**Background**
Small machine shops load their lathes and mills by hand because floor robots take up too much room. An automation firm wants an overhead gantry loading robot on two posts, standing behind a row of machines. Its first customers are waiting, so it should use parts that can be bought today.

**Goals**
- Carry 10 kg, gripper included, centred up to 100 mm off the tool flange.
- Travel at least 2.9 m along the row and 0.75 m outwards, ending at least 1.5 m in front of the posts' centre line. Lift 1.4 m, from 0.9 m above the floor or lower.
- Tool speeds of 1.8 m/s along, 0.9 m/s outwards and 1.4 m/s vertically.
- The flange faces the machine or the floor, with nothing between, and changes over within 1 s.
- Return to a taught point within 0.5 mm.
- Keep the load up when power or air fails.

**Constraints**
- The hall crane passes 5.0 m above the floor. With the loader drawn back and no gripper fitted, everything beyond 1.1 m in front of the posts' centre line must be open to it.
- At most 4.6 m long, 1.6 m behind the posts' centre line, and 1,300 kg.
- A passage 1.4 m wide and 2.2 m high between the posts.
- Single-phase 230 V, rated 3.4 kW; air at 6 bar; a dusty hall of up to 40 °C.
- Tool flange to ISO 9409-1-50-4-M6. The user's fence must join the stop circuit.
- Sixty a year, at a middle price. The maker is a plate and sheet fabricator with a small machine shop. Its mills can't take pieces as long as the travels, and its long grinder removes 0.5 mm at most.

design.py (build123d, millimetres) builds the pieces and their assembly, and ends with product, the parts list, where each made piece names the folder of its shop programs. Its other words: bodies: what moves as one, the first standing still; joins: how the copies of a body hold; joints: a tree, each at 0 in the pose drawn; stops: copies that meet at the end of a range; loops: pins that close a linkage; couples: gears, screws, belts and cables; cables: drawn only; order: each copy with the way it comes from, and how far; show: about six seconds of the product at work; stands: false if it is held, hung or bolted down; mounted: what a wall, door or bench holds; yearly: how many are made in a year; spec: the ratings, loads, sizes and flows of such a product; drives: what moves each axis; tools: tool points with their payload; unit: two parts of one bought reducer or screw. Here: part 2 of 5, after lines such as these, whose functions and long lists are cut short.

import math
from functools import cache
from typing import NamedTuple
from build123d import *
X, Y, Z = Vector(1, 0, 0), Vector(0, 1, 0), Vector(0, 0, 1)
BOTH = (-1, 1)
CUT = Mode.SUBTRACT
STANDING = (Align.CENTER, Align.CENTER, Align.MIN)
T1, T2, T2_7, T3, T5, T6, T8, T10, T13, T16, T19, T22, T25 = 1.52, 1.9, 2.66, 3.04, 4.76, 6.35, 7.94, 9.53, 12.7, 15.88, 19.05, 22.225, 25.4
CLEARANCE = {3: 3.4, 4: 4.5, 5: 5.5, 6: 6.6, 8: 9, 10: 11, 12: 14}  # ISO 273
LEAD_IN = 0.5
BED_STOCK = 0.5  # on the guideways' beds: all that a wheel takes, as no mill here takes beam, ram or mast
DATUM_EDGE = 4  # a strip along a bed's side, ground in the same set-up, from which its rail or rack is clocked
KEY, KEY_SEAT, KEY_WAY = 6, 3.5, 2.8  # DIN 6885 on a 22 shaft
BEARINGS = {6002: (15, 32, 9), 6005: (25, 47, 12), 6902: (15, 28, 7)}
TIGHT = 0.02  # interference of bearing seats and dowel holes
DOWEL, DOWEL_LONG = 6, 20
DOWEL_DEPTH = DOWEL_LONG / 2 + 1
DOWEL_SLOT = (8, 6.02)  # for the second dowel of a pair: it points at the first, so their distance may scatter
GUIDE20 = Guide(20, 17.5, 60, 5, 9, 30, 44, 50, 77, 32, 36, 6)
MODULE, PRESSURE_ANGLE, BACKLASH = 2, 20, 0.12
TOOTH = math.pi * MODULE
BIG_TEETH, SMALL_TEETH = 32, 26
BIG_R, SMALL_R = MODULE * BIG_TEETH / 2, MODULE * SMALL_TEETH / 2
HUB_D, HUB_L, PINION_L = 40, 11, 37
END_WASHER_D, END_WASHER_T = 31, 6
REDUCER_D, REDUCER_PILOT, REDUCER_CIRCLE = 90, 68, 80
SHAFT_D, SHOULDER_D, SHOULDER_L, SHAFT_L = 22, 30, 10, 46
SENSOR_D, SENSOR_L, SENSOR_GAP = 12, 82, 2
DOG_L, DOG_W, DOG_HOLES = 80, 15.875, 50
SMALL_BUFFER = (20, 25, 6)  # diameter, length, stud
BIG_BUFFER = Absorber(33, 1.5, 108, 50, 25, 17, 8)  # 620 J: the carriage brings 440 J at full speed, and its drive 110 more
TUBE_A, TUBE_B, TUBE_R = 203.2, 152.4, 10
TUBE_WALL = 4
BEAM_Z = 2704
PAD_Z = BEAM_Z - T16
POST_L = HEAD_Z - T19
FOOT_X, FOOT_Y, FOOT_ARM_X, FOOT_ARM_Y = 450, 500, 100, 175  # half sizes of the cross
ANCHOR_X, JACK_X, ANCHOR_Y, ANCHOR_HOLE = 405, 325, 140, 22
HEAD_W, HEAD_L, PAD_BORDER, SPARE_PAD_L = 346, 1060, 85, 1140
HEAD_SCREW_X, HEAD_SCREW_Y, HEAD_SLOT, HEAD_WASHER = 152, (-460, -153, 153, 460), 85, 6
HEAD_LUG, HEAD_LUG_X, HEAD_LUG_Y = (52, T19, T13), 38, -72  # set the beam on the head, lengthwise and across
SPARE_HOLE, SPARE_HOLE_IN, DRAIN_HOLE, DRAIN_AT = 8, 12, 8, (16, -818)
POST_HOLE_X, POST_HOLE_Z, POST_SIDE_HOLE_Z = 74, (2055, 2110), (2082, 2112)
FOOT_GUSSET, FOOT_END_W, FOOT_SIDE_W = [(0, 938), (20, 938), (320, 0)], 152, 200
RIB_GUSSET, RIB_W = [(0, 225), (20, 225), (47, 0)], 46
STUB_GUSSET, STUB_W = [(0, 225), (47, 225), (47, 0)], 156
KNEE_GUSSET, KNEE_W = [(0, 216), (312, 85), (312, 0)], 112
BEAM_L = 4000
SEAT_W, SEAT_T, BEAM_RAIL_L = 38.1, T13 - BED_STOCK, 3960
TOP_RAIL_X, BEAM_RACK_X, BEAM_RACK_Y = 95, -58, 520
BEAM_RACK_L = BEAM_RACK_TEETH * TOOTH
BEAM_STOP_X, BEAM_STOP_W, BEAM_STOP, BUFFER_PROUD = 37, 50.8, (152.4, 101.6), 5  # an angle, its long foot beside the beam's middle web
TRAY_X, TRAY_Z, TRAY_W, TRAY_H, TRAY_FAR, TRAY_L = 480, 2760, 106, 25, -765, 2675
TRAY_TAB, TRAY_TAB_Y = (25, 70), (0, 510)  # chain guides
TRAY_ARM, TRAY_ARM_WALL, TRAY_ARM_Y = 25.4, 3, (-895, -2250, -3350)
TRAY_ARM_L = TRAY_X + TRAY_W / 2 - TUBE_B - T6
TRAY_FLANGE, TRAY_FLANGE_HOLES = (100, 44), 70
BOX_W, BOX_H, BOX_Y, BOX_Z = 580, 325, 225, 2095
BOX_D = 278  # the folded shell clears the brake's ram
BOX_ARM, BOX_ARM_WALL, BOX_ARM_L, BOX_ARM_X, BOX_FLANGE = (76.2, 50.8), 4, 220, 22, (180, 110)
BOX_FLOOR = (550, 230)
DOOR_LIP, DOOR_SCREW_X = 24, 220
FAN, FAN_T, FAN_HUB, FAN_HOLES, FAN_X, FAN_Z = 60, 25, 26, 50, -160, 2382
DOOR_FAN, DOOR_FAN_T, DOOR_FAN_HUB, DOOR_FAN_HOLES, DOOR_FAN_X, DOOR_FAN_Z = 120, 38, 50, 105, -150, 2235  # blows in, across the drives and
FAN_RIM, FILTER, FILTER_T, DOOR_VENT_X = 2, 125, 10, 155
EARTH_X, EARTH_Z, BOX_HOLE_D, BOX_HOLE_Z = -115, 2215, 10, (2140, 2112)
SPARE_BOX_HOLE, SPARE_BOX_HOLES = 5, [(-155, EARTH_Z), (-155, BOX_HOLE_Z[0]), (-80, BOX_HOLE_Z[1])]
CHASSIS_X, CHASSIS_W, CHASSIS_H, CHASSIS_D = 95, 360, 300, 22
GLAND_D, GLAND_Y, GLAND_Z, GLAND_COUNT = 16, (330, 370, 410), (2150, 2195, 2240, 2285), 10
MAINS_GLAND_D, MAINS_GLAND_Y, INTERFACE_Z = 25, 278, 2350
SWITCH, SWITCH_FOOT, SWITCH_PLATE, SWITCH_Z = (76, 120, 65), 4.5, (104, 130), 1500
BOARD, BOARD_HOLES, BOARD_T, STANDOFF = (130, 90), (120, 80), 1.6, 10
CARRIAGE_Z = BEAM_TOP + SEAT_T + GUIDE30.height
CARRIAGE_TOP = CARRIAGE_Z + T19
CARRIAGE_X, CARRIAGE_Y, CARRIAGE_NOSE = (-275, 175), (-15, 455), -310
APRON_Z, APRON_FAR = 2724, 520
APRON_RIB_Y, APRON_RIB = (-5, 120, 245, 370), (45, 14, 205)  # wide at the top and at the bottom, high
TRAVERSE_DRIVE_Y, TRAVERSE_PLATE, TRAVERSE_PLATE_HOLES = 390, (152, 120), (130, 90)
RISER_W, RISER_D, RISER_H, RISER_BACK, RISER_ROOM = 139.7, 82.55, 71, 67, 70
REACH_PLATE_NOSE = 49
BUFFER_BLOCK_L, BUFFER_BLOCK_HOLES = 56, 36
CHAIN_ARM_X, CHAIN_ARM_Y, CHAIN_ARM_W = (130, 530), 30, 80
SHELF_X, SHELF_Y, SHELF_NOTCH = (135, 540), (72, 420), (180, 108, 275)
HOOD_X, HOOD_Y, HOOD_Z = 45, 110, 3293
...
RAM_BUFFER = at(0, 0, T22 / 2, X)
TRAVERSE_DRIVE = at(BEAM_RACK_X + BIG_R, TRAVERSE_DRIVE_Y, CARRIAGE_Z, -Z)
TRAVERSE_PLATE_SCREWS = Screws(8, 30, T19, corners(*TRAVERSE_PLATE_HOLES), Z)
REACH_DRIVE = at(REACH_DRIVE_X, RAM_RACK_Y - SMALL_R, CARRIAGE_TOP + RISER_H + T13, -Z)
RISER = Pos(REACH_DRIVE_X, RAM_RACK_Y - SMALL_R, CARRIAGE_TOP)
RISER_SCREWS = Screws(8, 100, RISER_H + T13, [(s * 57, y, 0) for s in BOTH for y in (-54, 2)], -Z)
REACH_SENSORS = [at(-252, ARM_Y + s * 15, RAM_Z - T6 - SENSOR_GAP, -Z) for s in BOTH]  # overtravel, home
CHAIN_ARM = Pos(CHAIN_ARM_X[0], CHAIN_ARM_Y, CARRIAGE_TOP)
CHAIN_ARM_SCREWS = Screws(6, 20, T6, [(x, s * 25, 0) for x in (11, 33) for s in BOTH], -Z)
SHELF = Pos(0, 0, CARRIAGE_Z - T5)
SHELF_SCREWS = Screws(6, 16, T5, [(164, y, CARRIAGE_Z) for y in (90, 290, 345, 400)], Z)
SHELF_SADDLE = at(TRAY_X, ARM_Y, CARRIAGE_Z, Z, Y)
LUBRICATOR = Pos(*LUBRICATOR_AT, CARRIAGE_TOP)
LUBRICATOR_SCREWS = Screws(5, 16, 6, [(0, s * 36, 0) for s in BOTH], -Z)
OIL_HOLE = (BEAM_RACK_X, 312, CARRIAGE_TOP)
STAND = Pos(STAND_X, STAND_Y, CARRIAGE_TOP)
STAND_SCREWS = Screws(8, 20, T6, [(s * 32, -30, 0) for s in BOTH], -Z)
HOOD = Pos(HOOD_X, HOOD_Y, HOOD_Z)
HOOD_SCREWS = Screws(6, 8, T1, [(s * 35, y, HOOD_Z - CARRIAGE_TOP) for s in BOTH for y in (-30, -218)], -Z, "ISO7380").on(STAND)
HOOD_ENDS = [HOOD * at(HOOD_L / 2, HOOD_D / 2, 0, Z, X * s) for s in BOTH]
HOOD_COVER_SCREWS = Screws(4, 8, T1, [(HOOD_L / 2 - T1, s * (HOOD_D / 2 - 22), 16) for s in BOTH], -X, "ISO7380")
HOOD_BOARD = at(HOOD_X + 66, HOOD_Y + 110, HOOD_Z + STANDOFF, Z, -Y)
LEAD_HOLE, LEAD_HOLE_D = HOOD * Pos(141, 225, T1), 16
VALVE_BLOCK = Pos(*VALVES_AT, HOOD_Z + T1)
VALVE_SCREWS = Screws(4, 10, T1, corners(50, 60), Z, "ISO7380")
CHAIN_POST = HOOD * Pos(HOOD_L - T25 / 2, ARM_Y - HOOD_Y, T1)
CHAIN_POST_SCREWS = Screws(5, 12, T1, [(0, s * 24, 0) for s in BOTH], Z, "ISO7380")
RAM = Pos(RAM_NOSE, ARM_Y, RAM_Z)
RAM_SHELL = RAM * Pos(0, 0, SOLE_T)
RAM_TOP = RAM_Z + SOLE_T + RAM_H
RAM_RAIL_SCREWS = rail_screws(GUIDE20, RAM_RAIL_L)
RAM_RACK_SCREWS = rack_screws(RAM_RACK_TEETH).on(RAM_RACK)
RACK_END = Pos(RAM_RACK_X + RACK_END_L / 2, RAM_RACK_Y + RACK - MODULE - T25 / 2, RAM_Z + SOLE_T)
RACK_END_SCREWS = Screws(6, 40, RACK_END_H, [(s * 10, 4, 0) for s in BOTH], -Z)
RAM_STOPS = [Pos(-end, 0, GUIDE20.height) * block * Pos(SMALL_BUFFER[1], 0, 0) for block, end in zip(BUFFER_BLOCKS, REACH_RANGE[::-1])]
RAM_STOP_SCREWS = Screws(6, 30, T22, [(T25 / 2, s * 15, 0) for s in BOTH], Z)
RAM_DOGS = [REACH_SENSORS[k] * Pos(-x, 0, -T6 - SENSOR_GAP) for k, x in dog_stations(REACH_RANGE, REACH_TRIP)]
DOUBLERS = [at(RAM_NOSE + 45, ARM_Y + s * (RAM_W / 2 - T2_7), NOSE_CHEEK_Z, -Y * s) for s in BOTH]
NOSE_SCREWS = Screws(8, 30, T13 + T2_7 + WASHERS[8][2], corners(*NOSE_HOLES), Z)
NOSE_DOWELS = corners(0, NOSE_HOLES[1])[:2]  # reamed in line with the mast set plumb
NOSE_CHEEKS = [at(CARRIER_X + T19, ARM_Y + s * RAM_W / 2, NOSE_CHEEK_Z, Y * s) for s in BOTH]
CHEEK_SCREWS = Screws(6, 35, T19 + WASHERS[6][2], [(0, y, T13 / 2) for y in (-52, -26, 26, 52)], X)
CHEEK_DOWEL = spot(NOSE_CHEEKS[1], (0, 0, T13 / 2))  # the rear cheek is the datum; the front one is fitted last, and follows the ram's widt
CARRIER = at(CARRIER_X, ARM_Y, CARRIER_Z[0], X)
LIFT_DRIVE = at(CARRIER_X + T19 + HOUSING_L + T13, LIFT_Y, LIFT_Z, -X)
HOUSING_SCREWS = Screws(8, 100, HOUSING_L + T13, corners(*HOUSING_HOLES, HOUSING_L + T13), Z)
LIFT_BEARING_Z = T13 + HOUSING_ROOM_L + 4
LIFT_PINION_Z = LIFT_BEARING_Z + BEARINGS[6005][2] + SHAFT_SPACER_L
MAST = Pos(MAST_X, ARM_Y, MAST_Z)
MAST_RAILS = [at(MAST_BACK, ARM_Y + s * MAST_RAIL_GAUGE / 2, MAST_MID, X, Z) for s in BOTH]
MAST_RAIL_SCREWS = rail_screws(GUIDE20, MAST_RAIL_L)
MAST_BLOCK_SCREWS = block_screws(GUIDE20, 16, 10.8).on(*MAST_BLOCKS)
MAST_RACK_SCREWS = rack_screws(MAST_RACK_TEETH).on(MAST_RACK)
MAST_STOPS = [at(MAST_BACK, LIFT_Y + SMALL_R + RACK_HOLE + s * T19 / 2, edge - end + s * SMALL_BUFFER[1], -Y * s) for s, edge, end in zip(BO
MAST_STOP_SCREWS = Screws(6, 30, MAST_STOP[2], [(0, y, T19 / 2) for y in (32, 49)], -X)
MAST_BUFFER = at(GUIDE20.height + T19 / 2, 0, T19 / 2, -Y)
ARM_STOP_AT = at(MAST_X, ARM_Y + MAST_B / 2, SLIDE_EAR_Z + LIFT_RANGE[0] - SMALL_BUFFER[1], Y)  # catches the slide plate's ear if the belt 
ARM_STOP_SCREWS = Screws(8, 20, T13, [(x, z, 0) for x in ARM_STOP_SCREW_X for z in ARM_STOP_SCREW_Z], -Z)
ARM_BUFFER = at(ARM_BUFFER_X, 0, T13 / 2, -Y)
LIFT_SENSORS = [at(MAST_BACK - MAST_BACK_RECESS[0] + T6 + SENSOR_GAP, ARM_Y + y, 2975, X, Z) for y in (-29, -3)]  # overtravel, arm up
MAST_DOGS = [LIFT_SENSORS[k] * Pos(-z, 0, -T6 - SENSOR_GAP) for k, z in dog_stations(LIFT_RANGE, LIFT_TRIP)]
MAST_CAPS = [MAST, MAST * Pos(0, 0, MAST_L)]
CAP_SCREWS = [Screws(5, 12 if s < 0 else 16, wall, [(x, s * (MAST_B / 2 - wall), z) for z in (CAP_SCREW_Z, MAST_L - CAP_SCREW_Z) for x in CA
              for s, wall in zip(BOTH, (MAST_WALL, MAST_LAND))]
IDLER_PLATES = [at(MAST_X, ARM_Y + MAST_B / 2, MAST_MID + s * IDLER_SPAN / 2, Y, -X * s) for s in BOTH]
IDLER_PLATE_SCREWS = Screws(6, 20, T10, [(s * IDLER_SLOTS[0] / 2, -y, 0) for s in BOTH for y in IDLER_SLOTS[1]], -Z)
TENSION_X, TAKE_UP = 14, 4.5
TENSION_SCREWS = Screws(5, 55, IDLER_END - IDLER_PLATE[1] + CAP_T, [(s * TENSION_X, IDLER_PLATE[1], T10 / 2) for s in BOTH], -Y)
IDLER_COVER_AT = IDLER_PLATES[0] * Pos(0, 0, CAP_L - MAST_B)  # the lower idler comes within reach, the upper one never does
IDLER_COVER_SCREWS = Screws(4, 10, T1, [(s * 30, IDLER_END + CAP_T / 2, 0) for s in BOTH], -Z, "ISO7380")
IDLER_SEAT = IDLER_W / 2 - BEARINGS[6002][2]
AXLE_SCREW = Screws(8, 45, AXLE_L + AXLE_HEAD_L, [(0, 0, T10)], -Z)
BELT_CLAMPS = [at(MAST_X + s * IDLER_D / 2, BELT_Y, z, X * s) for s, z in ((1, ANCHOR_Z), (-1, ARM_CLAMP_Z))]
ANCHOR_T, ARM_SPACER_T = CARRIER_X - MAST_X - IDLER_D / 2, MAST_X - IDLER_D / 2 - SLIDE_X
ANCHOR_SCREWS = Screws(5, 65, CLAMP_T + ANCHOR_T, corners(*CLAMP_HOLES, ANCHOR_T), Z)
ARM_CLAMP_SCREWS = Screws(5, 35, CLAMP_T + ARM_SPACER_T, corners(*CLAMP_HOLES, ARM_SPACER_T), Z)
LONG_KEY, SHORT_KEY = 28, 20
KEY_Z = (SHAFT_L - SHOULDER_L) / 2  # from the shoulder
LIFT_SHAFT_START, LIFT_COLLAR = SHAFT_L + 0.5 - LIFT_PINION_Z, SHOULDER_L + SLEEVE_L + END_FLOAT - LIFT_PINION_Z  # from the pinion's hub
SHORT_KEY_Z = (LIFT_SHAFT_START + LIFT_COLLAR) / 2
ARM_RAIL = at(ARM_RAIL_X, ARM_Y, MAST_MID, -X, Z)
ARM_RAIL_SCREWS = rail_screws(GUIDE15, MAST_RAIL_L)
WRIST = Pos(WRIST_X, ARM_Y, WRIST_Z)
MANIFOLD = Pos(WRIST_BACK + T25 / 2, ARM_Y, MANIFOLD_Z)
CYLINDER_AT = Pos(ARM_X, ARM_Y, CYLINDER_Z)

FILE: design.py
ROD_END = CYLINDER_AT * Pos(0, 0, -CYLINDER_EYE - CYLINDER_L - ROD_OUT - SPARE_STROKE - STROKE)
PINS = [pivot * at(0, -WRIST_HEAD[1] / 2 - T10, 0, Y) for pivot in (WRIST, CYLINDER_AT)]
PIN_SCREW = Screws(6, 16, PIN_SHORT + PIN_WASHER[2], [(0, 0, PIN_L - PIN_SHORT)], -Z)
WRIST_SIDES = [WRIST * at(0, s * FLIP_W / 2, 0, Y * s) for s in BOTH]
TOOL = WRIST * at(T13 - TOOL_REACH, 0, 0, -X)
TOOL_SCREWS = Screws(6, 20, 6.2, [(s * 24, 0, 0) for s in BOTH], -Z)
TOOL_DOWELS = [(0, s * 10, 0) for s in BOTH]
BRIDGE = Pos(WRIST_X, ARM_Y, MANIFOLD_Z - T16)
BRIDGE_SCREWS = Screws(8, 30, T16, [(0, s * PORT_Y, 0) for s in BOTH], Z).on(MANIFOLD)
WRIST_STOPS, WRIST_BUFFERS = ([WRIST * at(x, s * WRIST_STOP_Y, z, -Z) for x, z in zip(WRIST_STOP_X, (FLIP_R, STROKE / 2 + LEVER_R))] for s in BOTH)  # where the flip block meets them
WRIST_STOP = Screws(8, 55, 0, [(0, 0, -STOP_HEAD)], -Z, "ISO4017")
STOP_NUTS, ABSORBER_NUTS = ([Pos(p.position.X, p.position.Y, MANIFOLD_Z) for p in places] for places in (WRIST_STOPS, WRIST_BUFFERS))
TOOL_SOCKET_AT = MANIFOLD * at(-T25 / 2, 0, TOOL_SOCKET_Z, -X)
TOOL_SOCKET_SCREWS = Screws(4, 12, 5, [(0, s * (TOOL_SOCKET[1] / 2 - 5), 0) for s in BOTH], -Z)
INLETS = [at(0, s * PORT_Y, MANIFOLD_L) for s in BOTH]
OUTLETS = [at(-T25 / 2, s * PORT_Y, MANIFOLD_L - 30, -X) for s in BOTH]

# Chain ends: x points along the chain, away from the bracket
TRAVERSE_CHAIN_ENDS = [at(TRAY_X, -1590, TRAY_Z + T2, Z, -Y), at(TRAY_X, CHAIN_ARM_Y, CARRIAGE_TOP, -Z, -Y)]
REACH_CHAIN_ENDS = [at(CHAIN_POST.position.X, ARM_Y, RAM_TOP + 2 * REACH_BEND), at(720, ARM_Y, RAM_TOP)]
LIFT_CHAIN_ENDS = [at(CARRIER_X, EAR_Y - 28, CARRIER_Z[1] - 30, -X, Z), at(SLIDE_X - T10, EAR_Y - 28, SLIDE_Z[1] - 30, -X, Z)]


# ================================================================ Features
def outline(points):
    """A sketch through (x, y) or (x, y, corner radius)."""
    area = sum(a[0] * b[1] - b[0] * a[1] for a, b in zip(points, [*points[1:], points[0]]))
    with BuildSketch() as sketch:
        Polygon(*[p[:2] for p in (points if area > 0 else points[::-1])], align=None)
        for x, y, radius in (p for p in points if len(p) == 3):
            fillet(sketch.vertices().sort_by_distance((x, y, 0))[0], radius)
    return sketch.sketch


def oblong(x0, x1, y0, y1, radius=0):
    return outline([(x, y, radius) if radius else (x, y) for x, y in ((x0, y0), (x1, y0), (x1, y1), (x0, y1))])


def centred(a, b, radius=0):
    return oblong(-a / 2, a / 2, -b / 2, b / 2, radius)


def folded(line, thick):
    """The section of a bent sheet whose metal lies to the left of the line."""
    points = [Vector(p) for p in line]
    lefts = [Z.cross((b - a).normalized()) for a, b in zip(points, points[1:])]
    near, far = [line[0]], [tuple(points[0] + lefts[0] * thick)[:2]]
    for p, a, b in zip(points[1:], lefts, lefts[1:]):
        q, leftward = p + (a + b) * (thick / (1 + a.dot(b))), a.cross(b).Z > 0
        near.append((p.X, p.Y, bend_radius(thick) + thick * leftward))
        far.append((q.X, q.Y, bend_radius(thick) + thick * (not leftward)))
    return outline([*near, line[-1], tuple(points[-1] + lefts[-1] * thick)[:2], *far[::-1]])


def block(x0, x1, y0, y1, z0, z1, mode=Mode.ADD):
    with Locations(((x0 + x1) / 2, (y0 + y1) / 2, (z0 + z1) / 2)):
        Box(abs(x1 - x0), abs(y1 - y0), abs(z1 - z0), mode=mode)


def boss(d, z0, z1, mode=Mode.ADD, places=(Location(),)):
    with Locations(*[place * Pos(0, 0, z0) for place in places]):
        Cylinder(d / 2, z1 - z0, align=STANDING, mode=mode)


def hexagon(flats, z0, z1, mode=Mode.ADD):
    corner = flats / math.sqrt(3)
    extrude(Plane.XY.offset(z0) * outline([(corner * math.cos(k * math.pi / 3), corner * math.sin(k * math.pi / 3)) for k in range(6)]), z1 - z0, mode=mode)


def spun(outside, inside=()):
    """A round body from its outer and inner contours, each as (diameter, z) with z rising."""
    inside = inside or [(0, outside[0][1]), (0, outside[-1][1])]
    revolve(Plane.XZ * outline([(d / 2, z) for d, z in [*outside, *inside[::-1]]]), Axis.Z)


def barrel(d, z0, z1, edge=LEAD_IN):
    return [(d - 2 * edge, z0), (d, z0 + edge), (d, z1 - edge), (d - 2 * edge, z1)]


def bore(d, z0, z1, edge=LEAD_IN):
    return [(d + 2 * edge, z0), (d, z0 + edge), (d, z1 - edge), (d + 2 * edge, z1)]


def drill(holes):
    for h in holes:
        places = [at(*mouth, h.way) for mouth in h.mouths]
        if h.kind == "countersunk":
            with Locations(*places):
                Cone(h.d / 2, 0, h.depth, align=STANDING, mode=CUT)
            continue
        boss(h.d, 0, h.depth, CUT, places)
        if h.kind == "bored":
            with Locations(*places):
                Cone(h.d / 2 + LEAD_IN, h.d / 2, LEAD_IN, align=STANDING, mode=CUT)
        if not h.through and h.kind in ("drilled", "tapped", "reamed"):
            boss(h.drill_d, 0, h.drill_depth, CUT, places)
            with Locations(*[place * Pos(0, 0, h.drill_depth) for place in places]):
                Cone(h.drill_d / 2, 0, 0.3 * h.drill_d, align=STANDING, mode=CUT)


def dowel_slot(mouth, depth):
    with BuildSketch(Plane(mouth)) as sketch:
        SlotOverall(*DOWEL_SLOT, rotation=90)
    extrude(sketch.sketch, depth, mode=CUT)


def tube_section(a, b, wall, radius):
    with BuildSketch() as sketch:
        add(centred(a, b, radius))
        add(centred(a - 2 * wall, b - 2 * wall, max(radius - wall, 0)), mode=CUT)
    return sketch.sketch


def sensor_holes(sensors, face):
    """Fine threads for the sensors in a plate whose near face lies that far behind their tips."""
    return [Holes("tapped", SENSOR_D, T19, [spot(s, (0, 0, face)) for s in sensors], turned(sensors[0], Z), fine=1)]


def stud_hole(place, buffer):
    return [Holes("tapped", buffer[2], 2 * buffer[2], [place.position], turned(place, -Z), False)]


# ================================================================ Posts
POST_TUBE_HOLES = [*own(POST_TUBES[0], BOX_FLANGE_SCREWS.for_rivet_nuts(TUBE_WALL)),
                   *[Holes("tapped", 4, TUBE_WALL, [(i * TUBE_A / 2, j * 15, z - T19) for j in BOTH for z in POST_SIDE_HOLE_Z], -X * i) for i in BOTH]]
FOOT_PLATE_HOLES = JACK_SCREWS.tapped(T19)
SWITCH_PLATE_HOLES = SWITCH_SCREWS.tapped(T6)
MOUNTING_FRAME_HOLES = own(Pos(0, 0, PAD_Z), HEAD_SCREWS.tapped(T16))


def make_post_tube():
    with BuildPart() as part:
        extrude(tube_section(TUBE_A, TUBE_B, TUBE_WALL, TUBE_R), POST_L)
        drill(POST_TUBE_HOLES)
    return part.part


def make_foot_plate():
    quarter = [(FOOT_X, FOOT_ARM_Y, 20), (FOOT_ARM_X, FOOT_ARM_Y, 60), (FOOT_ARM_X, FOOT_Y, 20)]
    half = quarter + [(-x, y, r) for x, y, r in quarter[::-1]]
    with BuildPart() as part:
        with BuildSketch():
            add(outline(half + [(-x, -y, r) for x, y, r in half]))
            with GridLocations(2 * ANCHOR_X, 2 * ANCHOR_Y, 2, 2):
                Circle(ANCHOR_HOLE / 2, mode=CUT)
            with GridLocations(FOOT_X, 0, 2, 1):  # vents under the gussets
                Circle(ANCHOR_HOLE / 2, mode=CUT)
            with GridLocations(0, FOOT_Y, 1, 2):
                Circle(ANCHOR_HOLE / 2, mode=CUT)
        extrude(amount=T19)
        drill(FOOT_PLATE_HOLES)
    return part.part


def make_head_plate():
    with BuildPart() as part:
        with BuildSketch():
            RectangleRounded(HEAD_W, HEAD_L, 5)
            with Locations(*[p[:2] for p in HEAD_SCREWS.points]):
                SlotOverall(HEAD_SLOT, CLEARANCE[12], rotation=90, mode=CUT)
        extrude(amount=T16)
    return part.part


def make_head_lug():
    with BuildPart() as part:
        extrude(centred(*HEAD_LUG[:2]), HEAD_LUG[2])
    return part.part


def make_switch_plate():
    with BuildPart() as part:
        extrude(centred(*SWITCH_PLATE, 5), -T6)
        drill(SWITCH_PLATE_HOLES)
    return part.part


def gusset_cheek(line):
    with BuildPart() as part:
        extrude(outline([(0, 0), line[0], (*line[1], bend_radius(T3)), line[2]]), T3)
    return part.part


def gusset_strap(line, width):
    with BuildPart() as part:
        extrude(folded(line, T3), width / 2, both=True)
    return part.part


def make_foot_cheek():
    return gusset_cheek(FOOT_GUSSET)


def make_foot_end_strap():
    return gusset_strap(FOOT_GUSSET, FOOT_END_W)


def make_foot_side_strap():
    return gusset_strap(FOOT_GUSSET, FOOT_SIDE_W)


def make_rib_cheek():
    return gusset_cheek(RIB_GUSSET)


def make_rib_strap():
    return gusset_strap(RIB_GUSSET, RIB_W)


def make_stub_cheek():
    return gusset_cheek(STUB_GUSSET)


def make_stub_strap():
    return gusset_strap(STUB_GUSSET, STUB_W)


def make_knee_cheek():
    return gusset_cheek(KNEE_GUSSET)


def make_knee_strap():
    return gusset_strap(KNEE_GUSSET, KNEE_W)


# ================================================================ Beam
def under_seat(screws, place):
    """Room in the tube's wall for the tap that runs through a welded seat."""
    return screws.on(place * Pos(0, 0, -SEAT_T)).pierced(CLEARANCE[screws.d], TUBE_WALL)


FRONT_TUBE_HOLES = own(FRONT_TUBE, DOG_SCREWS.on(*BEAM_DOGS).tapped(TUBE_WALL) + under_seat(BEAM_RAIL_SCREWS, SIDE_RAIL) + under_seat(BEAM_RACK_SCREWS, BEAM_RACK))
REAR_TUBE_HOLES = own(REAR_TUBE, [*TRAY_FLANGE_SCREWS.on(*TRAY_FLANGES).for_rivet_nuts(TUBE_WALL), *SADDLE_SCREWS.on(*SADDLES).tapped(TUBE_WALL),
                                  *BOND_SCREW.on(BONDS[2]).tapped(TUBE_WALL), *under_seat(BEAM_RAIL_SCREWS, TOP_RAIL), Holes("drilled", DRAIN_HOLE, TUBE_WALL, [(*DRAIN_AT, BEAM_Z)], Z)])
RAIL_SEAT_HOLES = BEAM_RAIL_SCREWS.tapped(SEAT_T)
RACK_SEAT_HOLES = own(RACK_SEAT, BEAM_RACK_SCREWS.on(BEAM_RACK).tapped(SEAT_T))
BEAM_STOP_HOLES = [Holes("tapped", BIG_BUFFER.d, T19, [spot(BEAM_BUFFER, (0, 0, -T19))], Y, fine=BIG_BUFFER.pitch)]
SPARE_FRAME_HOLES = [Holes("drilled", SPARE_HOLE, T16, corners(HEAD_W - 2 * SPARE_HOLE_IN, SPARE_PAD_L - 2 * SPARE_HOLE_IN), Z)]
DOG_SCREW_HOLES = DOG_SCREWS.clear()
TRAY_FLANGE_SCREW_HOLES = TRAY_FLANGE_SCREWS.clear()
TRAY_ARM_HOLES = TRAY_SCREWS.for_rivet_nuts(TRAY_ARM_WALL)


def beam_tube(holes):
    with BuildPart() as part:
        extrude(Plane.XZ * tube_section(TUBE_B, TUBE_A, TUBE_WALL, TUBE_R), BEAM_L / 2, both=True)
        drill(holes)
    return part.part


def make_front_beam_tube():
    return beam_tube(FRONT_TUBE_HOLES)


def make_rear_beam_tube():
    return beam_tube(REAR_TUBE_HOLES)


def pad(length, holes):
    with BuildPart() as part:
        with BuildSketch():
            RectangleRounded(HEAD_W, length, 5)
            RectangleRounded(HEAD_W - 2 * PAD_BORDER, length - 2 * PAD_BORDER, 8, mode=CUT)
        extrude(amount=T16)
        drill(holes)
    return part.part


def make_mounting_frame():
    return pad(HEAD_L, MOUNTING_FRAME_HOLES)


def make_spare_frame():
    return pad(SPARE_PAD_L, SPARE_FRAME_HOLES)


def make_beam_end_plate():
    with BuildPart() as part:
        extrude(centred(2 * TUBE_B - TUBE_WALL, TUBE_A - TUBE_WALL, TUBE_R - TUBE_WALL / 2), T6)
    return part.part


def welded_seat(length, width, holes):
    with BuildPart() as part:
        extrude(centred(length, width), -SEAT_T)
        block(-length / 2, length / 2, width / 2 - BED_STOCK, width / 2, -DATUM_EDGE, 0, CUT)
        drill(holes)
    return part.part


def make_rail_seat():
    return welded_seat(BEAM_RAIL_L, SEAT_W, RAIL_SEAT_HOLES)


def make_rack_seat():
    return welded_seat(BEAM_RACK_L, T19, RACK_SEAT_HOLES)


def make_beam_stop():
    toe, high = BEAM_STOP[0] - T19, BEAM_STOP[1]
    with BuildPart() as part:
        extrude(Plane.YZ * outline([(-T19, 0), (toe, 0), (toe, T19), (0, T19), (0, high), (-T19, high)]), BEAM_STOP_W / 2, both=True)
        drill(BEAM_STOP_HOLES)
    return part.part


def make_sensor_dog():
    with BuildPart() as part:
        extrude(centred(DOG_L, DOG_W), T6)
        drill(DOG_SCREW_HOLES)
    return part.part


def make_tray_flange():
    with BuildPart() as part:
        extrude(centred(*TRAY_FLANGE, 5), T6)
        drill(TRAY_FLANGE_SCREW_HOLES)
    return part.part


def make_tray_arm():
    with BuildPart() as part:
        extrude(tube_section(TRAY_ARM, TRAY_ARM, TRAY_ARM_WALL, 2 * TRAY_ARM_WALL), TRAY_ARM_L)
        drill(TRAY_ARM_HOLES)
    return part.part


def make_tray():
    with BuildPart() as part:
        extrude(Plane.XZ * folded([(-TRAY_W / 2, TRAY_H), (-TRAY_W / 2, 0), (TRAY_W / 2, 0), (TRAY_W / 2, TRAY_H)], T2), TRAY_L)
        for y in TRAY_TAB_Y:
            extrude(Plane.YZ.offset(-TRAY_W / 2) * outline([(-y, TRAY_H), (-y, TRAY_TAB[1], 4), (-y - TRAY_TAB[0], TRAY_TAB[1], 4), (-y - TRAY_TAB[0], TRAY_H)]), T2)
        drill(own(TRAY, TRAY_SCREWS.on(*TRAY_ARMS).clear() + chain_screws(TRAVERSE_CHAIN).on(TRAVERSE_CHAIN_ENDS[0]).pierced(CLINCH_HOLE, T2)))
    return part.part


# ================================================================ Control box
BOX_ARM_HOLES = own(BOX_ARM_AT, BOX_SCREWS.for_rivet_nuts(BOX_ARM_WALL))
BOX_FLOOR_HOLES = own(BOX_FLOOR_AT, RELAY_SCREWS.on(RELAY_BLOCK).tapped(T5))
CHASSIS_HOLES = own(CHASSIS, GEAR_SCREWS.on(*AMPLIFIERS, *RESISTORS).pierced(CLINCH_HOLE, T2_7) + DIN_SCREWS.on(DIN_RAIL).pierced(CLINCH_HOLE, T2_7))


def make_box_flange():
    with BuildPart() as part:
        extrude(centred(*BOX_FLANGE, 6), T6)
        drill(own(BOX_FLANGE_AT, BOX_FLANGE_SCREWS.clear()))
    return part.part


def make_box_arm():
    with BuildPart() as part:
        extrude(tube_section(*BOX_ARM, BOX_ARM_WALL, 2 * BOX_ARM_WALL), BOX_ARM_L)
        drill(BOX_ARM_HOLES)
    return part.part


def make_box_shell():
    with BuildPart() as part:
        extrude(Plane.YZ * folded([(BOX_D, BOX_H), (0, BOX_H), (0, 0), (BOX_D, 0)], T1), BOX_W / 2, both=True)
        with BuildSketch(Plane.XZ):  # fan grille
            with Locations((FAN_X, FAN_Z - BOX_Z)), GridLocations(0, 6, 1, 7):
                SlotOverall(FAN - 14, 3.5)
        extrude(amount=-T1, mode=CUT)
        drill(own(BOX, BOX_SCREWS.clear(T1) + FAN_SCREWS.on(FAN_AT).clear() + EARTH_SCREW.on(EARTH_STUDS[0]).clear()))
        drill([Holes("drilled", BOX_HOLE_D, T1, [(EARTH_X, 0, z - BOX_Z) for z in BOX_HOLE_Z], Y), Holes("drilled", SPARE_BOX_HOLE, T1, [(x, 0, z - BOX_Z) for x, z in SPARE_BOX_HOLES], Y)])
        drill(own(BOX, [Holes("drilled", STANDOFF_HOLE, T1, BOARD_SCREWS.on(BOX_BOARD).back(-STANDOFF), Y)]))
        for edge in DOOR_EDGES:
            drill(own(BOX, DOOR_SCREWS.on(edge).pierced(CLINCH_HOLE, T1)))
    return part.part


def make_box_floor():
    with BuildPart() as part:
        extrude(centred(*BOX_FLOOR, 10), T5)
        drill(own(BOX_FLOOR_AT, BOX_SCREWS.clear(T5, T1)) + BOX_FLOOR_HOLES)
    return part.part


def box_side(holes=()):
    with BuildPart() as part:
        extrude(outline([(T1, T1, bend_radius(T1)), (BOX_D, T1), (BOX_D, BOX_H - T1), (T1, BOX_H - T1, bend_radius(T1))]), T1)
        drill(holes)
    return part.part


def make_box_side():
    return box_side()


def make_box_gland_side():
    glands = [Holes("drilled", d + 0.4, T1, [g.position for g in places], -X) for d, places in ((GLAND_D, GLANDS), (MAINS_GLAND_D, (MAINS_GLAND, INTERFACE)))]
    return box_side(own(BOX_SIDES[1], glands + REGULATOR_SCREWS.on(REGULATOR, DUMP_VALVE).clear()))


def make_box_door():
    gap = bend_radius(T1)
    with BuildPart() as part:
        extrude(Plane.YZ * folded([(-DOOR_LIP, BOX_H / 2), (gap, BOX_H / 2), (gap, -BOX_H / 2), (-DOOR_LIP, -BOX_H / 2)], T1), BOX_W / 2, both=True)
        with BuildSketch(Plane.XZ):
            with Locations((DOOR_FAN_X, DOOR_FAN_Z - DOOR.position.Z)):  # air inlet
                Circle(DOOR_FAN / 2 - FAN_RIM)
            with Locations((DOOR_VENT_X, BOX_H / 4)), GridLocations(80, 12, 3, 8):  # air outlets, in front of the resistors
                SlotOverall(60, 4)
        extrude(amount=-gap - T1, mode=CUT)
        for edge in DOOR_EDGES:
            drill(own(DOOR, DOOR_SCREWS.on(edge).clear()))
        drill(own(DOOR, EARTH_SCREW.on(EARTH_STUDS[1]).clear() + FILTER_SCREWS.on(DOOR_FAN_AT).clear(T1)))
    return part.part


def make_box_chassis():
    with BuildPart() as part:
        extrude(Plane.XZ * folded([(CHASSIS_W / 2, -CHASSIS_D), (CHASSIS_W / 2, 0), (-CHASSIS_W / 2, 0), (-CHASSIS_W / 2, -CHASSIS_D)], T2_7), CHASSIS_H / 2, both=True)
        drill(CHASSIS_HOLES)
    return part.part


def make_io_board():
    with BuildPart() as part:
        extrude(centred(*BOARD), BOARD_T)
        drill(BOARD_SCREWS.clear(d=3.2))
    return part.part


# ================================================================ Carriage and drives
CARRIAGE_PLATE_HOLES = own(CARRIAGE, [
    *BEAM_BLOCK_SCREWS.on(*TOP_BLOCKS).clear(T19), *RAM_BLOCK_SCREWS.clear(T19), *APRON_SCREWS.clear(), *RIB_TOP_SCREWS.on(*APRON_RIBS).clear(),
    *BUFFER_BLOCK_SCREWS.on(*BUFFER_BLOCKS).clear(), *TRAVERSE_PLATE_SCREWS.on(TRAVERSE_DRIVE).clear(d=10),  # wide, to set the backlash
    *RISER_SCREWS.on(RISER).tapped(T19), *CHAIN_ARM_SCREWS.on(CHAIN_ARM).tapped(T19), *STAND_SCREWS.on(STAND).tapped(T19), *LUBRICATOR_SCREWS.on(LUBRICATOR).tapped(T19),
    *sensor_holes(TRAVERSE_SENSORS, CARRIAGE_Z - TRAVERSE_SENSORS[0].position.Z), *sensor_holes(REACH_SENSORS, REACH_SENSORS[0].position.Z - CARRIAGE_TOP),
    *SHELF_SCREWS.tapped(T19), Holes("drilled", 6.6, T19, [OIL_HOLE], -Z), Holes("reamed", DOWEL, T19, APRON_DOWELS[:1], Z)])
CARRIAGE_PLATE_SLOT = spot(CARRIAGE.inverse(), APRON_DOWELS[1])
APRON_HOLES = own(APRON, [*BEAM_BLOCK_SCREWS.on(*SIDE_BLOCKS).clear(T19), *RIB_SIDE_SCREWS.on(*APRON_RIBS).clear(), *APRON_SCREWS.tapped(),
                          Holes("reamed", DOWEL - TIGHT, DOWEL_DEPTH, APRON_DOWELS, -Z, False)])
APRON_RIB_HOLES = RIB_SIDE_SCREWS.tapped() + RIB_TOP_SCREWS.tapped()
BUFFER_BLOCK_SCREW_HOLES = BUFFER_BLOCK_SCREWS.tapped() + stud_hole(RAM_BUFFER, SMALL_BUFFER)
REDUCER_SEAT = [Holes("bored", REDUCER_PILOT, T13, [(0, 0, 0)], Z), *REDUCER_SCREWS.clear(T13)]
TRAVERSE_DRIVE_PLATE_HOLES = REDUCER_SEAT + TRAVERSE_PLATE_SCREWS.tapped(T13)
REACH_DRIVE_PLATE_HOLES = REDUCER_SEAT + own(REACH_DRIVE, RISER_SCREWS.on(RISER).clear(T13, RISER_H))
LIFT_DRIVE_PLATE_HOLES = REDUCER_SEAT + HOUSING_SCREWS.clear(T13, HOUSING_L)
RISER_HOLES = RISER_SCREWS.clear(RISER_H)
LIFT_HOUSING_HOLES = [*HOUSING_SCREWS.clear(HOUSING_L),
                      Holes("bored", BEARINGS[6005][1] + TIGHT, LIFT_BEARING_Z + BEARINGS[6005][2] - T13 - HOUSING_ROOM_L, [(0, 0, T13 + HOUSING_ROOM_L)], Z, False),  # G7: the outer ring slides in
                      Holes("drilled", HOUSING_LIP, HOUSING_SPIGOT_L, [(0, 0, T13 + HOUSING_L + HOUSING_SPIGOT_L)], -Z)]

def make_carriage_plate():
    (x0, x1), (y0, y1) = CARRIAGE_X, CARRIAGE_Y
    with BuildPart() as part:
        with BuildSketch():
            add(outline([(x0, y0, 5), (x1, y0, 5), (x1, y1, 10), (x0 + 35, y1, 5), (x0, y1 - 65, 10), (x0, ARM_Y + 90, 20),
                         (CARRIAGE_NOSE, ARM_Y + 55, 10), (CARRIAGE_NOSE, ARM_Y - 55, 10), (x0, ARM_Y - 90, 20)]))
            with Locations((BEAM_RACK_X + BIG_R, y1)):  # the drive slides out this way
                SlotCenterToCenter(2 * (y1 - TRAVERSE_DRIVE_Y), REDUCER_D + 2, rotation=90, mode=CUT)
        extrude(amount=T19)
        drill(CARRIAGE_PLATE_HOLES)
        dowel_slot(CARRIAGE_PLATE_SLOT, DOWEL_DEPTH)
    return part.part


def make_apron():
    (y0, y1), low = CARRIAGE_Y, APRON_Z - CARRIAGE_Z
    with BuildPart() as part:
        extrude(outline([(y0, 0), (y0, low, 8), (APRON_FAR, low, 8), (APRON_FAR, low + 70, 20), (y1, 0)]), T19)
        drill(APRON_HOLES)
    return part.part


def make_apron_rib():
    top, bottom, high = APRON_RIB
    with BuildPart() as part:
        extrude(outline([(0, 0), (top, 0), (top, 25, 10), (bottom, high, 4), (0, high)]), T13)
        drill(APRON_RIB_HOLES)
    return part.part


def make_buffer_block():
    with BuildPart() as part:
        extrude(oblong(-T25, 0, -BUFFER_BLOCK_L / 2, BUFFER_BLOCK_L / 2), T22)
        drill(BUFFER_BLOCK_SCREW_HOLES)
    return part.part


def make_traverse_drive_plate():
    with BuildPart() as part:
        extrude(centred(*TRAVERSE_PLATE, 8), T13)
        drill(TRAVERSE_DRIVE_PLATE_HOLES)
    return part.part


def make_reach_drive_plate():
    half = RISER_W / 2
    with BuildPart() as part:
        extrude(outline([(-half, RISER_BACK, 2), (-half, RISER_BACK - RISER_D, 10), (30 - half, -REACH_PLATE_NOSE, 10),
                         (half - 30, -REACH_PLATE_NOSE, 10), (half, RISER_BACK - RISER_D, 10), (half, RISER_BACK, 2)]), T13)
        drill(REACH_DRIVE_PLATE_HOLES)
    return part.part


def make_lift_drive_plate():
    with BuildPart() as part:
        extrude(centred(*HOUSING, 2), T13)
        drill(LIFT_DRIVE_PLATE_HOLES)
    return part.part


def make_riser():
    with BuildPart() as part:
        with BuildSketch():
            add(oblong(-RISER_W / 2, RISER_W / 2, -RISER_BACK, RISER_D - RISER_BACK))
            with Locations((0, RISER_ROOM / 2)):  # the pinion's room, open to the rack
                SlotCenterToCenter(RISER_ROOM, RISER_ROOM, rotation=90, mode=CUT)
        extrude(amount=RISER_H)
        drill(RISER_HOLES)
    return part.part


def make_lift_housing():
    with BuildPart() as part:
        extrude(Plane.XY.offset(T13) * centred(*HOUSING), HOUSING_L)
        boss(HOUSING_SPIGOT - 0.04, T13 + HOUSING_L, T13 + HOUSING_L + HOUSING_SPIGOT_L)
        chamfer(part.edges().group_by(Axis.Z)[-1], LEAD_IN)
        extrude(Plane.XY.offset(T13) * centred(*HOUSING_ROOM, HOUSING_ROOM_R), HOUSING_ROOM_L, mode=CUT)
        drill(LIFT_HOUSING_HOLES)
    return part.part


def make_chain_arm():
    with BuildPart() as part:
        extrude(oblong(0, CHAIN_ARM_X[1] - CHAIN_ARM_X[0], -CHAIN_ARM_W / 2, CHAIN_ARM_W / 2, 6), T6)
        drill(CHAIN_ARM_HOLES)
    return part.part


def make_cable_shelf():
    (x0, x1), (y0, y1), (deep, near, far) = SHELF_X, SHELF_Y, SHELF_NOTCH
    with BuildPart() as part:
        extrude(outline([(x0, y0, 4), (x1, y0, 10), (x1, y1, 20), (x0, y1, 4), (x0, far, 4), (deep, far, 8), (deep, near, 8), (x0, near, 4)]), T5)
        drill(SHELF_HOLES)
    return part.part


SHELF_HOLES = own(SHELF, SHELF_SCREWS.clear() + SADDLE_SCREWS.on(SHELF_SADDLE).tapped(T5))
CHAIN_ARM_HOLES = CHAIN_ARM_SCREWS.clear() + own(CHAIN_ARM, chain_screws(TRAVERSE_CHAIN).on(TRAVERSE_CHAIN_ENDS[1]).tapped(T6))
PINION_BORE = bore(SHAFT_D, 0, PINION_L)
END_WASHER = barrel(END_WASHER_D, 0, END_WASHER_T), [(9, 0), (9, END_WASHER_T - 4.46), (17.92, END_WASHER_T)]  # sunk for ISO 10642 M8
SLEEVE = barrel(SLEEVE_D, 0, SLEEVE_L, 1), bore(SHAFT_D, 0, SLEEVE_L)
SLEEVE_HOLES = SLEEVE_SCREWS.clear(SLEEVE_D / 2) + SLEEVE_SCREWS.tapped(21.6)
SHAFT_SPACER = barrel(SHOULDER_D, 0, SHAFT_SPACER_L, 0.3), bore(BEARINGS[6005][0] + 0.1, 0, SHAFT_SPACER_L, 0.3)
SHAFT_FIT = SHAFT_D - 0.02
LIFT_SEAT = LIFT_BEARING_Z - LIFT_PINION_Z
PINION_SHAFT = [(SHAFT_FIT - 1, LIFT_SHAFT_START), (SHAFT_FIT, LIFT_SHAFT_START + LEAD_IN), (SHAFT_FIT, LIFT_COLLAR), (SHOULDER_D, LIFT_COLLAR), (SHOULDER_D, LIFT_SEAT),
                (BEARINGS[6005][0] + TIGHT / 2, LIFT_SEAT), (BEARINGS[6005][0] + TIGHT / 2, -0.7), (BEARINGS[6005][0] - 1, -0.2), (SHAFT_FIT, -0.2),
                (SHAFT_FIT, PINION_L - 1.5), (SHAFT_FIT - 1, PINION_L - 1)]
PINION_SHAFT_KEYS = [(KEY_Z, LONG_KEY), (SHORT_KEY_Z, SHORT_KEY)]
PINION_SHAFT_HOLES = [Holes("tapped", 8, 18, [(0, 0, PINION_L - 1)], -Z, False)]


def pinion_blank(teeth):
    return [(HUB_D - 1, 0), (HUB_D, LEAD_IN), (HUB_D, HUB_L), *barrel(MODULE * (teeth + 2), HUB_L, PINION_L)]


def tooth_gaps(teeth):
    """The gaps of an involute spur gear that has a tooth on +x."""
    pitch_r, pressure = MODULE * teeth / 2, math.radians(PRESSURE_ANGLE)
    base, root, outer = pitch_r * math.cos(pressure), pitch_r - 1.25 * MODULE, pitch_r + 1.1 * MODULE
    flank = []
    for k in range(6):
        radius = base + (outer - base) * (k / 5) ** 1.5
        roll = math.acos(base / radius)
        flank.append((radius, (TOOTH / 2 + BACKLASH) / (2 * pitch_r) - (math.tan(pressure) - pressure) + math.tan(roll) - roll))
    left, right = ([(r * math.cos(a), s * r * math.sin(a)) for r, a in [(root, flank[0][1]), *flank]] for s in (1, -1))
    with BuildSketch() as gap:
        with BuildLine():
            Polyline(left[1], left[0], right[0], right[1])
            Spline(right[1:])
            Line(right[-1], left[-1])
            Spline(left[:0:-1])
        make_face()
    with BuildSketch() as gaps:
        with PolarLocations(0, teeth, 180 / teeth):
            add(gap.sketch)
    return gaps.sketch


def keyway(length):
    block(0, SHAFT_D / 2 + KEY_WAY, -KEY / 2, KEY / 2, 0, length, CUT)


def key_outline(z, length):
    with BuildSketch(Plane((SHAFT_D / 2 - KEY_SEAT, 0, z), x_dir=Z, z_dir=X)) as sketch:
        SlotOverall(length, KEY)
    return sketch.sketch


def pinion(teeth):
    with BuildPart() as part:
        spun(pinion_blank(teeth), PINION_BORE)
        extrude(tooth_gaps(teeth), PINION_L, dir=Z, mode=CUT)
        keyway(PINION_L)
    return part.part


def make_large_pinion():
    return pinion(BIG_TEETH)


def make_small_pinion():
    return pinion(SMALL_TEETH)


def make_pinion_washer():
    with BuildPart() as part:
        spun(*END_WASHER)
    return part.part


def make_coupling_sleeve():
    with BuildPart() as part:
        spun(*SLEEVE)
        keyway(SLEEVE_L)
        block(-SLEEVE_D / 2, 0, -SLEEVE_SLIT / 2, SLEEVE_SLIT / 2, 0, SLEEVE_L, CUT)
        drill(SLEEVE_HOLES)
    return part.part


def make_pinion_shaft():
    with BuildPart() as part:
        spun(PINION_SHAFT)
        for z, length in PINION_SHAFT_KEYS:
            extrude(key_outline(z, length), KEY, mode=CUT)
        drill(PINION_SHAFT_HOLES)
    return part.part


def make_shaft_spacer():
    with BuildPart() as part:
        spun(*SHAFT_SPACER)
    return part.part


# ================================================================ Hood
STAND_HOLES = own(STAND, HOOD_SCREWS.tapped(T6))
CHAIN_POST_HOLES = CHAIN_POST_SCREWS.tapped() + own(CHAIN_POST, chain_screws(REACH_CHAIN).on(REACH_CHAIN_ENDS[0]).tapped())
HOOD_LINE = [(T1, 0), (T1, HOOD_H - T1), (HOOD_L - T1 - HOOD_SLOPE[0], HOOD_H - T1), (HOOD_L - T1, HOOD_H - T1 - HOOD_SLOPE[1]), (HOOD_L - T1, 0)]


def make_hood_stand():
    high = HOOD_Z - CARRIAGE_TOP
    with BuildPart() as part:
        extrude(Plane.YZ * folded([(-STAND_FOOT, 0), (0, 0), (0, high), (-STAND_TOP, high)], T6), STAND_W / 2, both=True)
        drill(STAND_SCREWS.clear() + STAND_HOLES)
    return part.part


def make_hood_base():
    relief, (tab_w, tab_h) = 6, HOOD_TAB
    gable = [(relief, 0), (relief, relief), (T1, relief), *[(*p, bend_radius(T1)) for p in HOOD_LINE[1:-1]], (HOOD_L - T1, relief), (HOOD_L - relief, relief), (HOOD_L - relief, 0)]
    with BuildPart() as part:
        extrude(Plane.YZ * folded([(0, HOOD_H), (0, 0), (HOOD_D, 0), (HOOD_D, HOOD_H)], T1), HOOD_L)
        extrude(Plane.XZ * outline(gable), -HOOD_D, mode=Mode.INTERSECT)
        for _, y, _ in HOOD_COVER_SCREWS.points:
            extrude(Plane.XZ.offset(-HOOD_D / 2 - y) * folded([(T1, tab_h), (T1, 0), (HOOD_L - T1, 0), (HOOD_L - T1, tab_h)], T1), tab_w / 2, both=True)
        with BuildSketch(Plane.XZ):
            with Locations(*[(HOOD_VENT_X + k * HOOD_VENT_PITCH, 50) for k in range(HOOD_VENTS)]):
                SlotOverall(*HOOD_VENT, rotation=90)
        extrude(amount=-HOOD_D, mode=CUT)
        extrude(Pos(*HOOD_OPENING[:2]) * centred(*HOOD_OPENING[2:], 10), T1, mode=CUT)
        drill(own(HOOD, HOOD_SCREWS.clear() + VALVE_SCREWS.on(VALVE_BLOCK).clear() + CHAIN_POST_SCREWS.on(CHAIN_POST).clear()))
        drill(own(HOOD, [Holes("drilled", STANDOFF_HOLE, T1, BOARD_SCREWS.on(HOOD_BOARD).back(-STANDOFF), Z), Holes("drilled", LEAD_HOLE_D, T1, [LEAD_HOLE.position], -Z)]))
        for end in HOOD_ENDS:
            drill(own(HOOD, HOOD_COVER_SCREWS.on(end).pierced(CLINCH_HOLE, T1)))
    return part.part


def make_hood_cover():
    eaves = Plane((HOOD_LINE[3][0], ARM_Y - HOOD_Y, HOOD_LINE[3][1]), x_dir=Y, z_dir=(HOOD_SLOPE[0], 0, -HOOD_SLOPE[1]))
    with BuildPart() as part:
        extrude(Plane.XZ * folded(HOOD_LINE, T1), -HOOD_D)
        extrude(eaves.offset(-HOOD_NOTCH) * centred(REACH_CHAIN[0] + 6, 2 * HOOD_H), HOOD_H, mode=CUT)  # the chain's way out
        for end in HOOD_ENDS:
            drill(own(HOOD, HOOD_COVER_SCREWS.on(end).clear()))
    return part.part


def make_chain_post():
    with BuildPart() as part:
        extrude(centred(T25, CHAIN_POST_W), REACH_CHAIN_ENDS[0].position.Z - CHAIN_POST.position.Z)
        drill(CHAIN_POST_HOLES)
    return part.part


# ================================================================ Ram
RAM_SOLE_HOLES = own(RAM, [hole for screws in (RAM_RAIL_SCREWS.on(*RAM_RAILS), RAM_RACK_SCREWS, RACK_END_SCREWS.on(RACK_END), RAM_STOP_SCREWS.on(*RAM_STOPS), DOG_SCREWS.on(*RAM_DOGS))
                           for hole in screws.tapped(SOLE_T)])
RACK_END_HOLES = RACK_END_SCREWS.clear()
DOUBLER_HOLES = [*NOSE_SCREWS.tapped(T10), Holes("reamed", NOSE_DOWEL[0] - TIGHT, T10, NOSE_DOWELS, Z)]
RAM_STOP_HOLES = RAM_STOP_SCREWS.clear()
NOSE_CHEEK_HOLES = [*own(NOSE_CHEEKS[0], [*NOSE_SCREWS.on(DOUBLERS[0]).clear(T13, T2_7), Holes("reamed", NOSE_DOWEL[0], T13, [spot(DOUBLERS[0], (x, y, -T2_7 - T13)) for x, y, _ in NOSE_DOWELS], Y)]),
                    *CHEEK_SCREWS.tapped(), Holes("reamed", DOWEL - TIGHT, DOWEL_DEPTH, [(0, 0, T13 / 2)], X, False)]


def make_ram_sole():
    with BuildPart() as part:
        with BuildSketch():
            add(oblong(0, RAM_L, -SOLE_FRONT, SOLE_BACK, 3))
            with Locations(*[(x - RAM_NOSE, 0) for x in SOLE_SLOT_X]):
                SlotOverall(*SOLE_SLOT, mode=CUT)
        extrude(amount=SOLE_T)
        block(0, RAM_L, SOLE_BACK - BED_STOCK, SOLE_BACK, 0, DATUM_EDGE, CUT)
        drill(RAM_SOLE_HOLES)
    return part.part


def ram_wall(mode):
    with BuildPart() as part:
        extrude(Plane.YZ * folded([(RAM_W / 2, 0), (RAM_W / 2, RAM_H), (-RAM_W / 2, RAM_H), (-RAM_W / 2, 0)], T2_7), RAM_L)
        with BuildSketch(Plane.XZ), Locations((-RAM_NOSE, -RAM_Z - SOLE_T)):
            with Locations(*[(x, RAM_WINDOW_Z) for x in RAM_WINDOW_X]):
                RectangleRounded(RAM_WINDOW, RAM_WINDOW, 3)
            with Locations(RAM_SIDE_SLOT[:2]):
                SlotOverall(*RAM_SIDE_SLOT[2:])
            with Locations(*RAM_SIDE_HOLES):
                Circle(5)
        extrude(amount=RAM_W / 2, both=True, mode=CUT)
        for x, long, wide in (RAM_CABLE_IN, RAM_CABLE_OUT):
            extrude(Pos(x - RAM_NOSE, 0, RAM_H) * centred(long, wide, 10), -T2_7, mode=CUT)
        for doubler in DOUBLERS:
            drill(own(RAM_SHELL, NOSE_SCREWS.on(doubler).clear(T2_7) + NOSE_SCREWS._replace(d=NOSE_DOWEL[0], points=NOSE_DOWELS).on(doubler).clear(T2_7)))
        drill(own(RAM_SHELL, chain_screws(REACH_CHAIN).on(REACH_CHAIN_ENDS[1]).pierced(CLINCH_HOLE, T2_7)))
        block(-1, RAM_L + 1, 0, RAM_W, -1, RAM_SEAM, mode)
    return part.part


def make_ram_shell():
    return ram_wall(CUT)


def make_ram_back():
    return ram_wall(Mode.INTERSECT)


def make_ram_end_plate():
    half, high = RAM_W / 2 - T2_7, RAM_H - T2_7
    with BuildPart() as part:
        with BuildSketch():
            add(outline([(-half, 0), (half, 0), (half, high, bend_radius(T2_7)), (-half, high, bend_radius(T2_7))]))
            with Locations((0, high / 2)):
                Circle(RAM_END_HOLE / 2, mode=CUT)
        extrude(amount=T2_7)
    return part.part


def make_ram_doubler():
    with BuildPart() as part:
        extrude(centred(*DOUBLER, 5), T10)
        drill(DOUBLER_HOLES)
    return part.part


def make_ram_stop():
    with BuildPart() as part:
        extrude(oblong(0, T25, -BUFFER_BLOCK_L / 2, BUFFER_BLOCK_L / 2), -T22)
        drill(RAM_STOP_HOLES)
    return part.part


def make_rack_end():
    with BuildPart() as part:
        extrude(centred(RACK_END_L, T25), RACK_END_H)
        drill(RACK_END_HOLES)
    return part.part


def make_nose_cheek():
    half = NOSE_CHEEK_H / 2
    with BuildPart() as part:
        extrude(outline([(0, -half), (NOSE_CHEEK_L, -half, 4), (NOSE_CHEEK_L, half, 4), (0, half)]), T13)
        drill(NOSE_CHEEK_HOLES)
    return part.part


# ================================================================ Carrier and mast
CARRIER_HOLES = own(CARRIER, [
    *MAST_BLOCK_SCREWS.clear(T19), *CHEEK_SCREWS.on(NOSE_CHEEKS[0]).clear(T19, d=CHEEK_PLAY_HOLE), *CHEEK_SCREWS.on(NOSE_CHEEKS[1]).clear(T19), *ANCHOR_SCREWS.on(BELT_CLAMPS[0]).tapped(T19),
    *HOUSING_SCREWS.on(LIFT_DRIVE).tapped(T19), *chain_screws(LIFT_CHAIN).on(LIFT_CHAIN_ENDS[0]).tapped(),
    *sensor_holes(LIFT_SENSORS, CARRIER_X - LIFT_SENSORS[0].position.X),
    Holes("reamed", DOWEL, T19, [CHEEK_DOWEL], -X), Holes("bored", HOUSING_SPIGOT, T19, [(CARRIER_X + T19, LIFT_Y, LIFT_Z)], -X)])
MAST_HOLES = [*CAP_SCREWS[0].clear(), *CAP_SCREWS[1].clear(), *own(MAST, [
    *MAST_RAIL_SCREWS.on(*MAST_RAILS).tapped(MAST_LAND), *MAST_RACK_SCREWS.tapped(MAST_LAND), *MAST_STOP_SCREWS.on(*MAST_STOPS).tapped(MAST_LAND),
    *DOG_SCREWS.on(*MAST_DOGS).tapped(MAST_LAND), *ARM_RAIL_SCREWS.on(ARM_RAIL).tapped(MAST_LAND), *IDLER_PLATE_SCREWS.on(*IDLER_PLATES).tapped(MAST_LAND),
    *ARM_STOP_SCREWS.on(ARM_STOP_AT).tapped(MAST_LAND)])]
MAST_DATUM = (GUIDE20.rail_w - MAST_RAIL_GAUGE) / 2
MAST_BEDS = [(-MAST_B / 2, MAST_DATUM), (MAST_BACK_RECESS[2], MAST_B / 2)]  # the rack shifts in its holes to set the backlash
BOTTOM_CAP_HOLES, TOP_CAP_HOLES = ([Holes("tapped", 5, CAP_LUG[1] + SPIGOT_PLAY, [(x, y, inward * CAP_SCREW_Z) for x, y, _ in screws.points[:2]], screws.way) for screws in CAP_SCREWS] for inward in (1, -1))
BOTTOM_CAP_HOLES += own(MAST_CAPS[0], IDLER_COVER_SCREWS.on(IDLER_COVER_AT).tapped())
IDLER_COVER_HOLES = IDLER_COVER_SCREWS.clear()
MAST_STOP_HOLES = MAST_STOP_SCREWS.clear() + stud_hole(MAST_BUFFER, SMALL_BUFFER)
ARM_STOP_SCREW_HOLES = ARM_STOP_SCREWS.clear() + stud_hole(ARM_BUFFER, SMALL_BUFFER)
IDLER_PLATE_HOLES = AXLE_SCREW.tapped(T10) + TENSION_SCREWS._replace(length=TENSION_SCREWS.length + TAKE_UP).tapped()
BELT_ANCHOR_HOLES, BELT_SHOE_HOLES = ANCHOR_SCREWS.clear(ANCHOR_T), ARM_CLAMP_SCREWS.clear(ARM_SPACER_T)
CIRCLIP_Z = IDLER_W - IDLER_SEAT
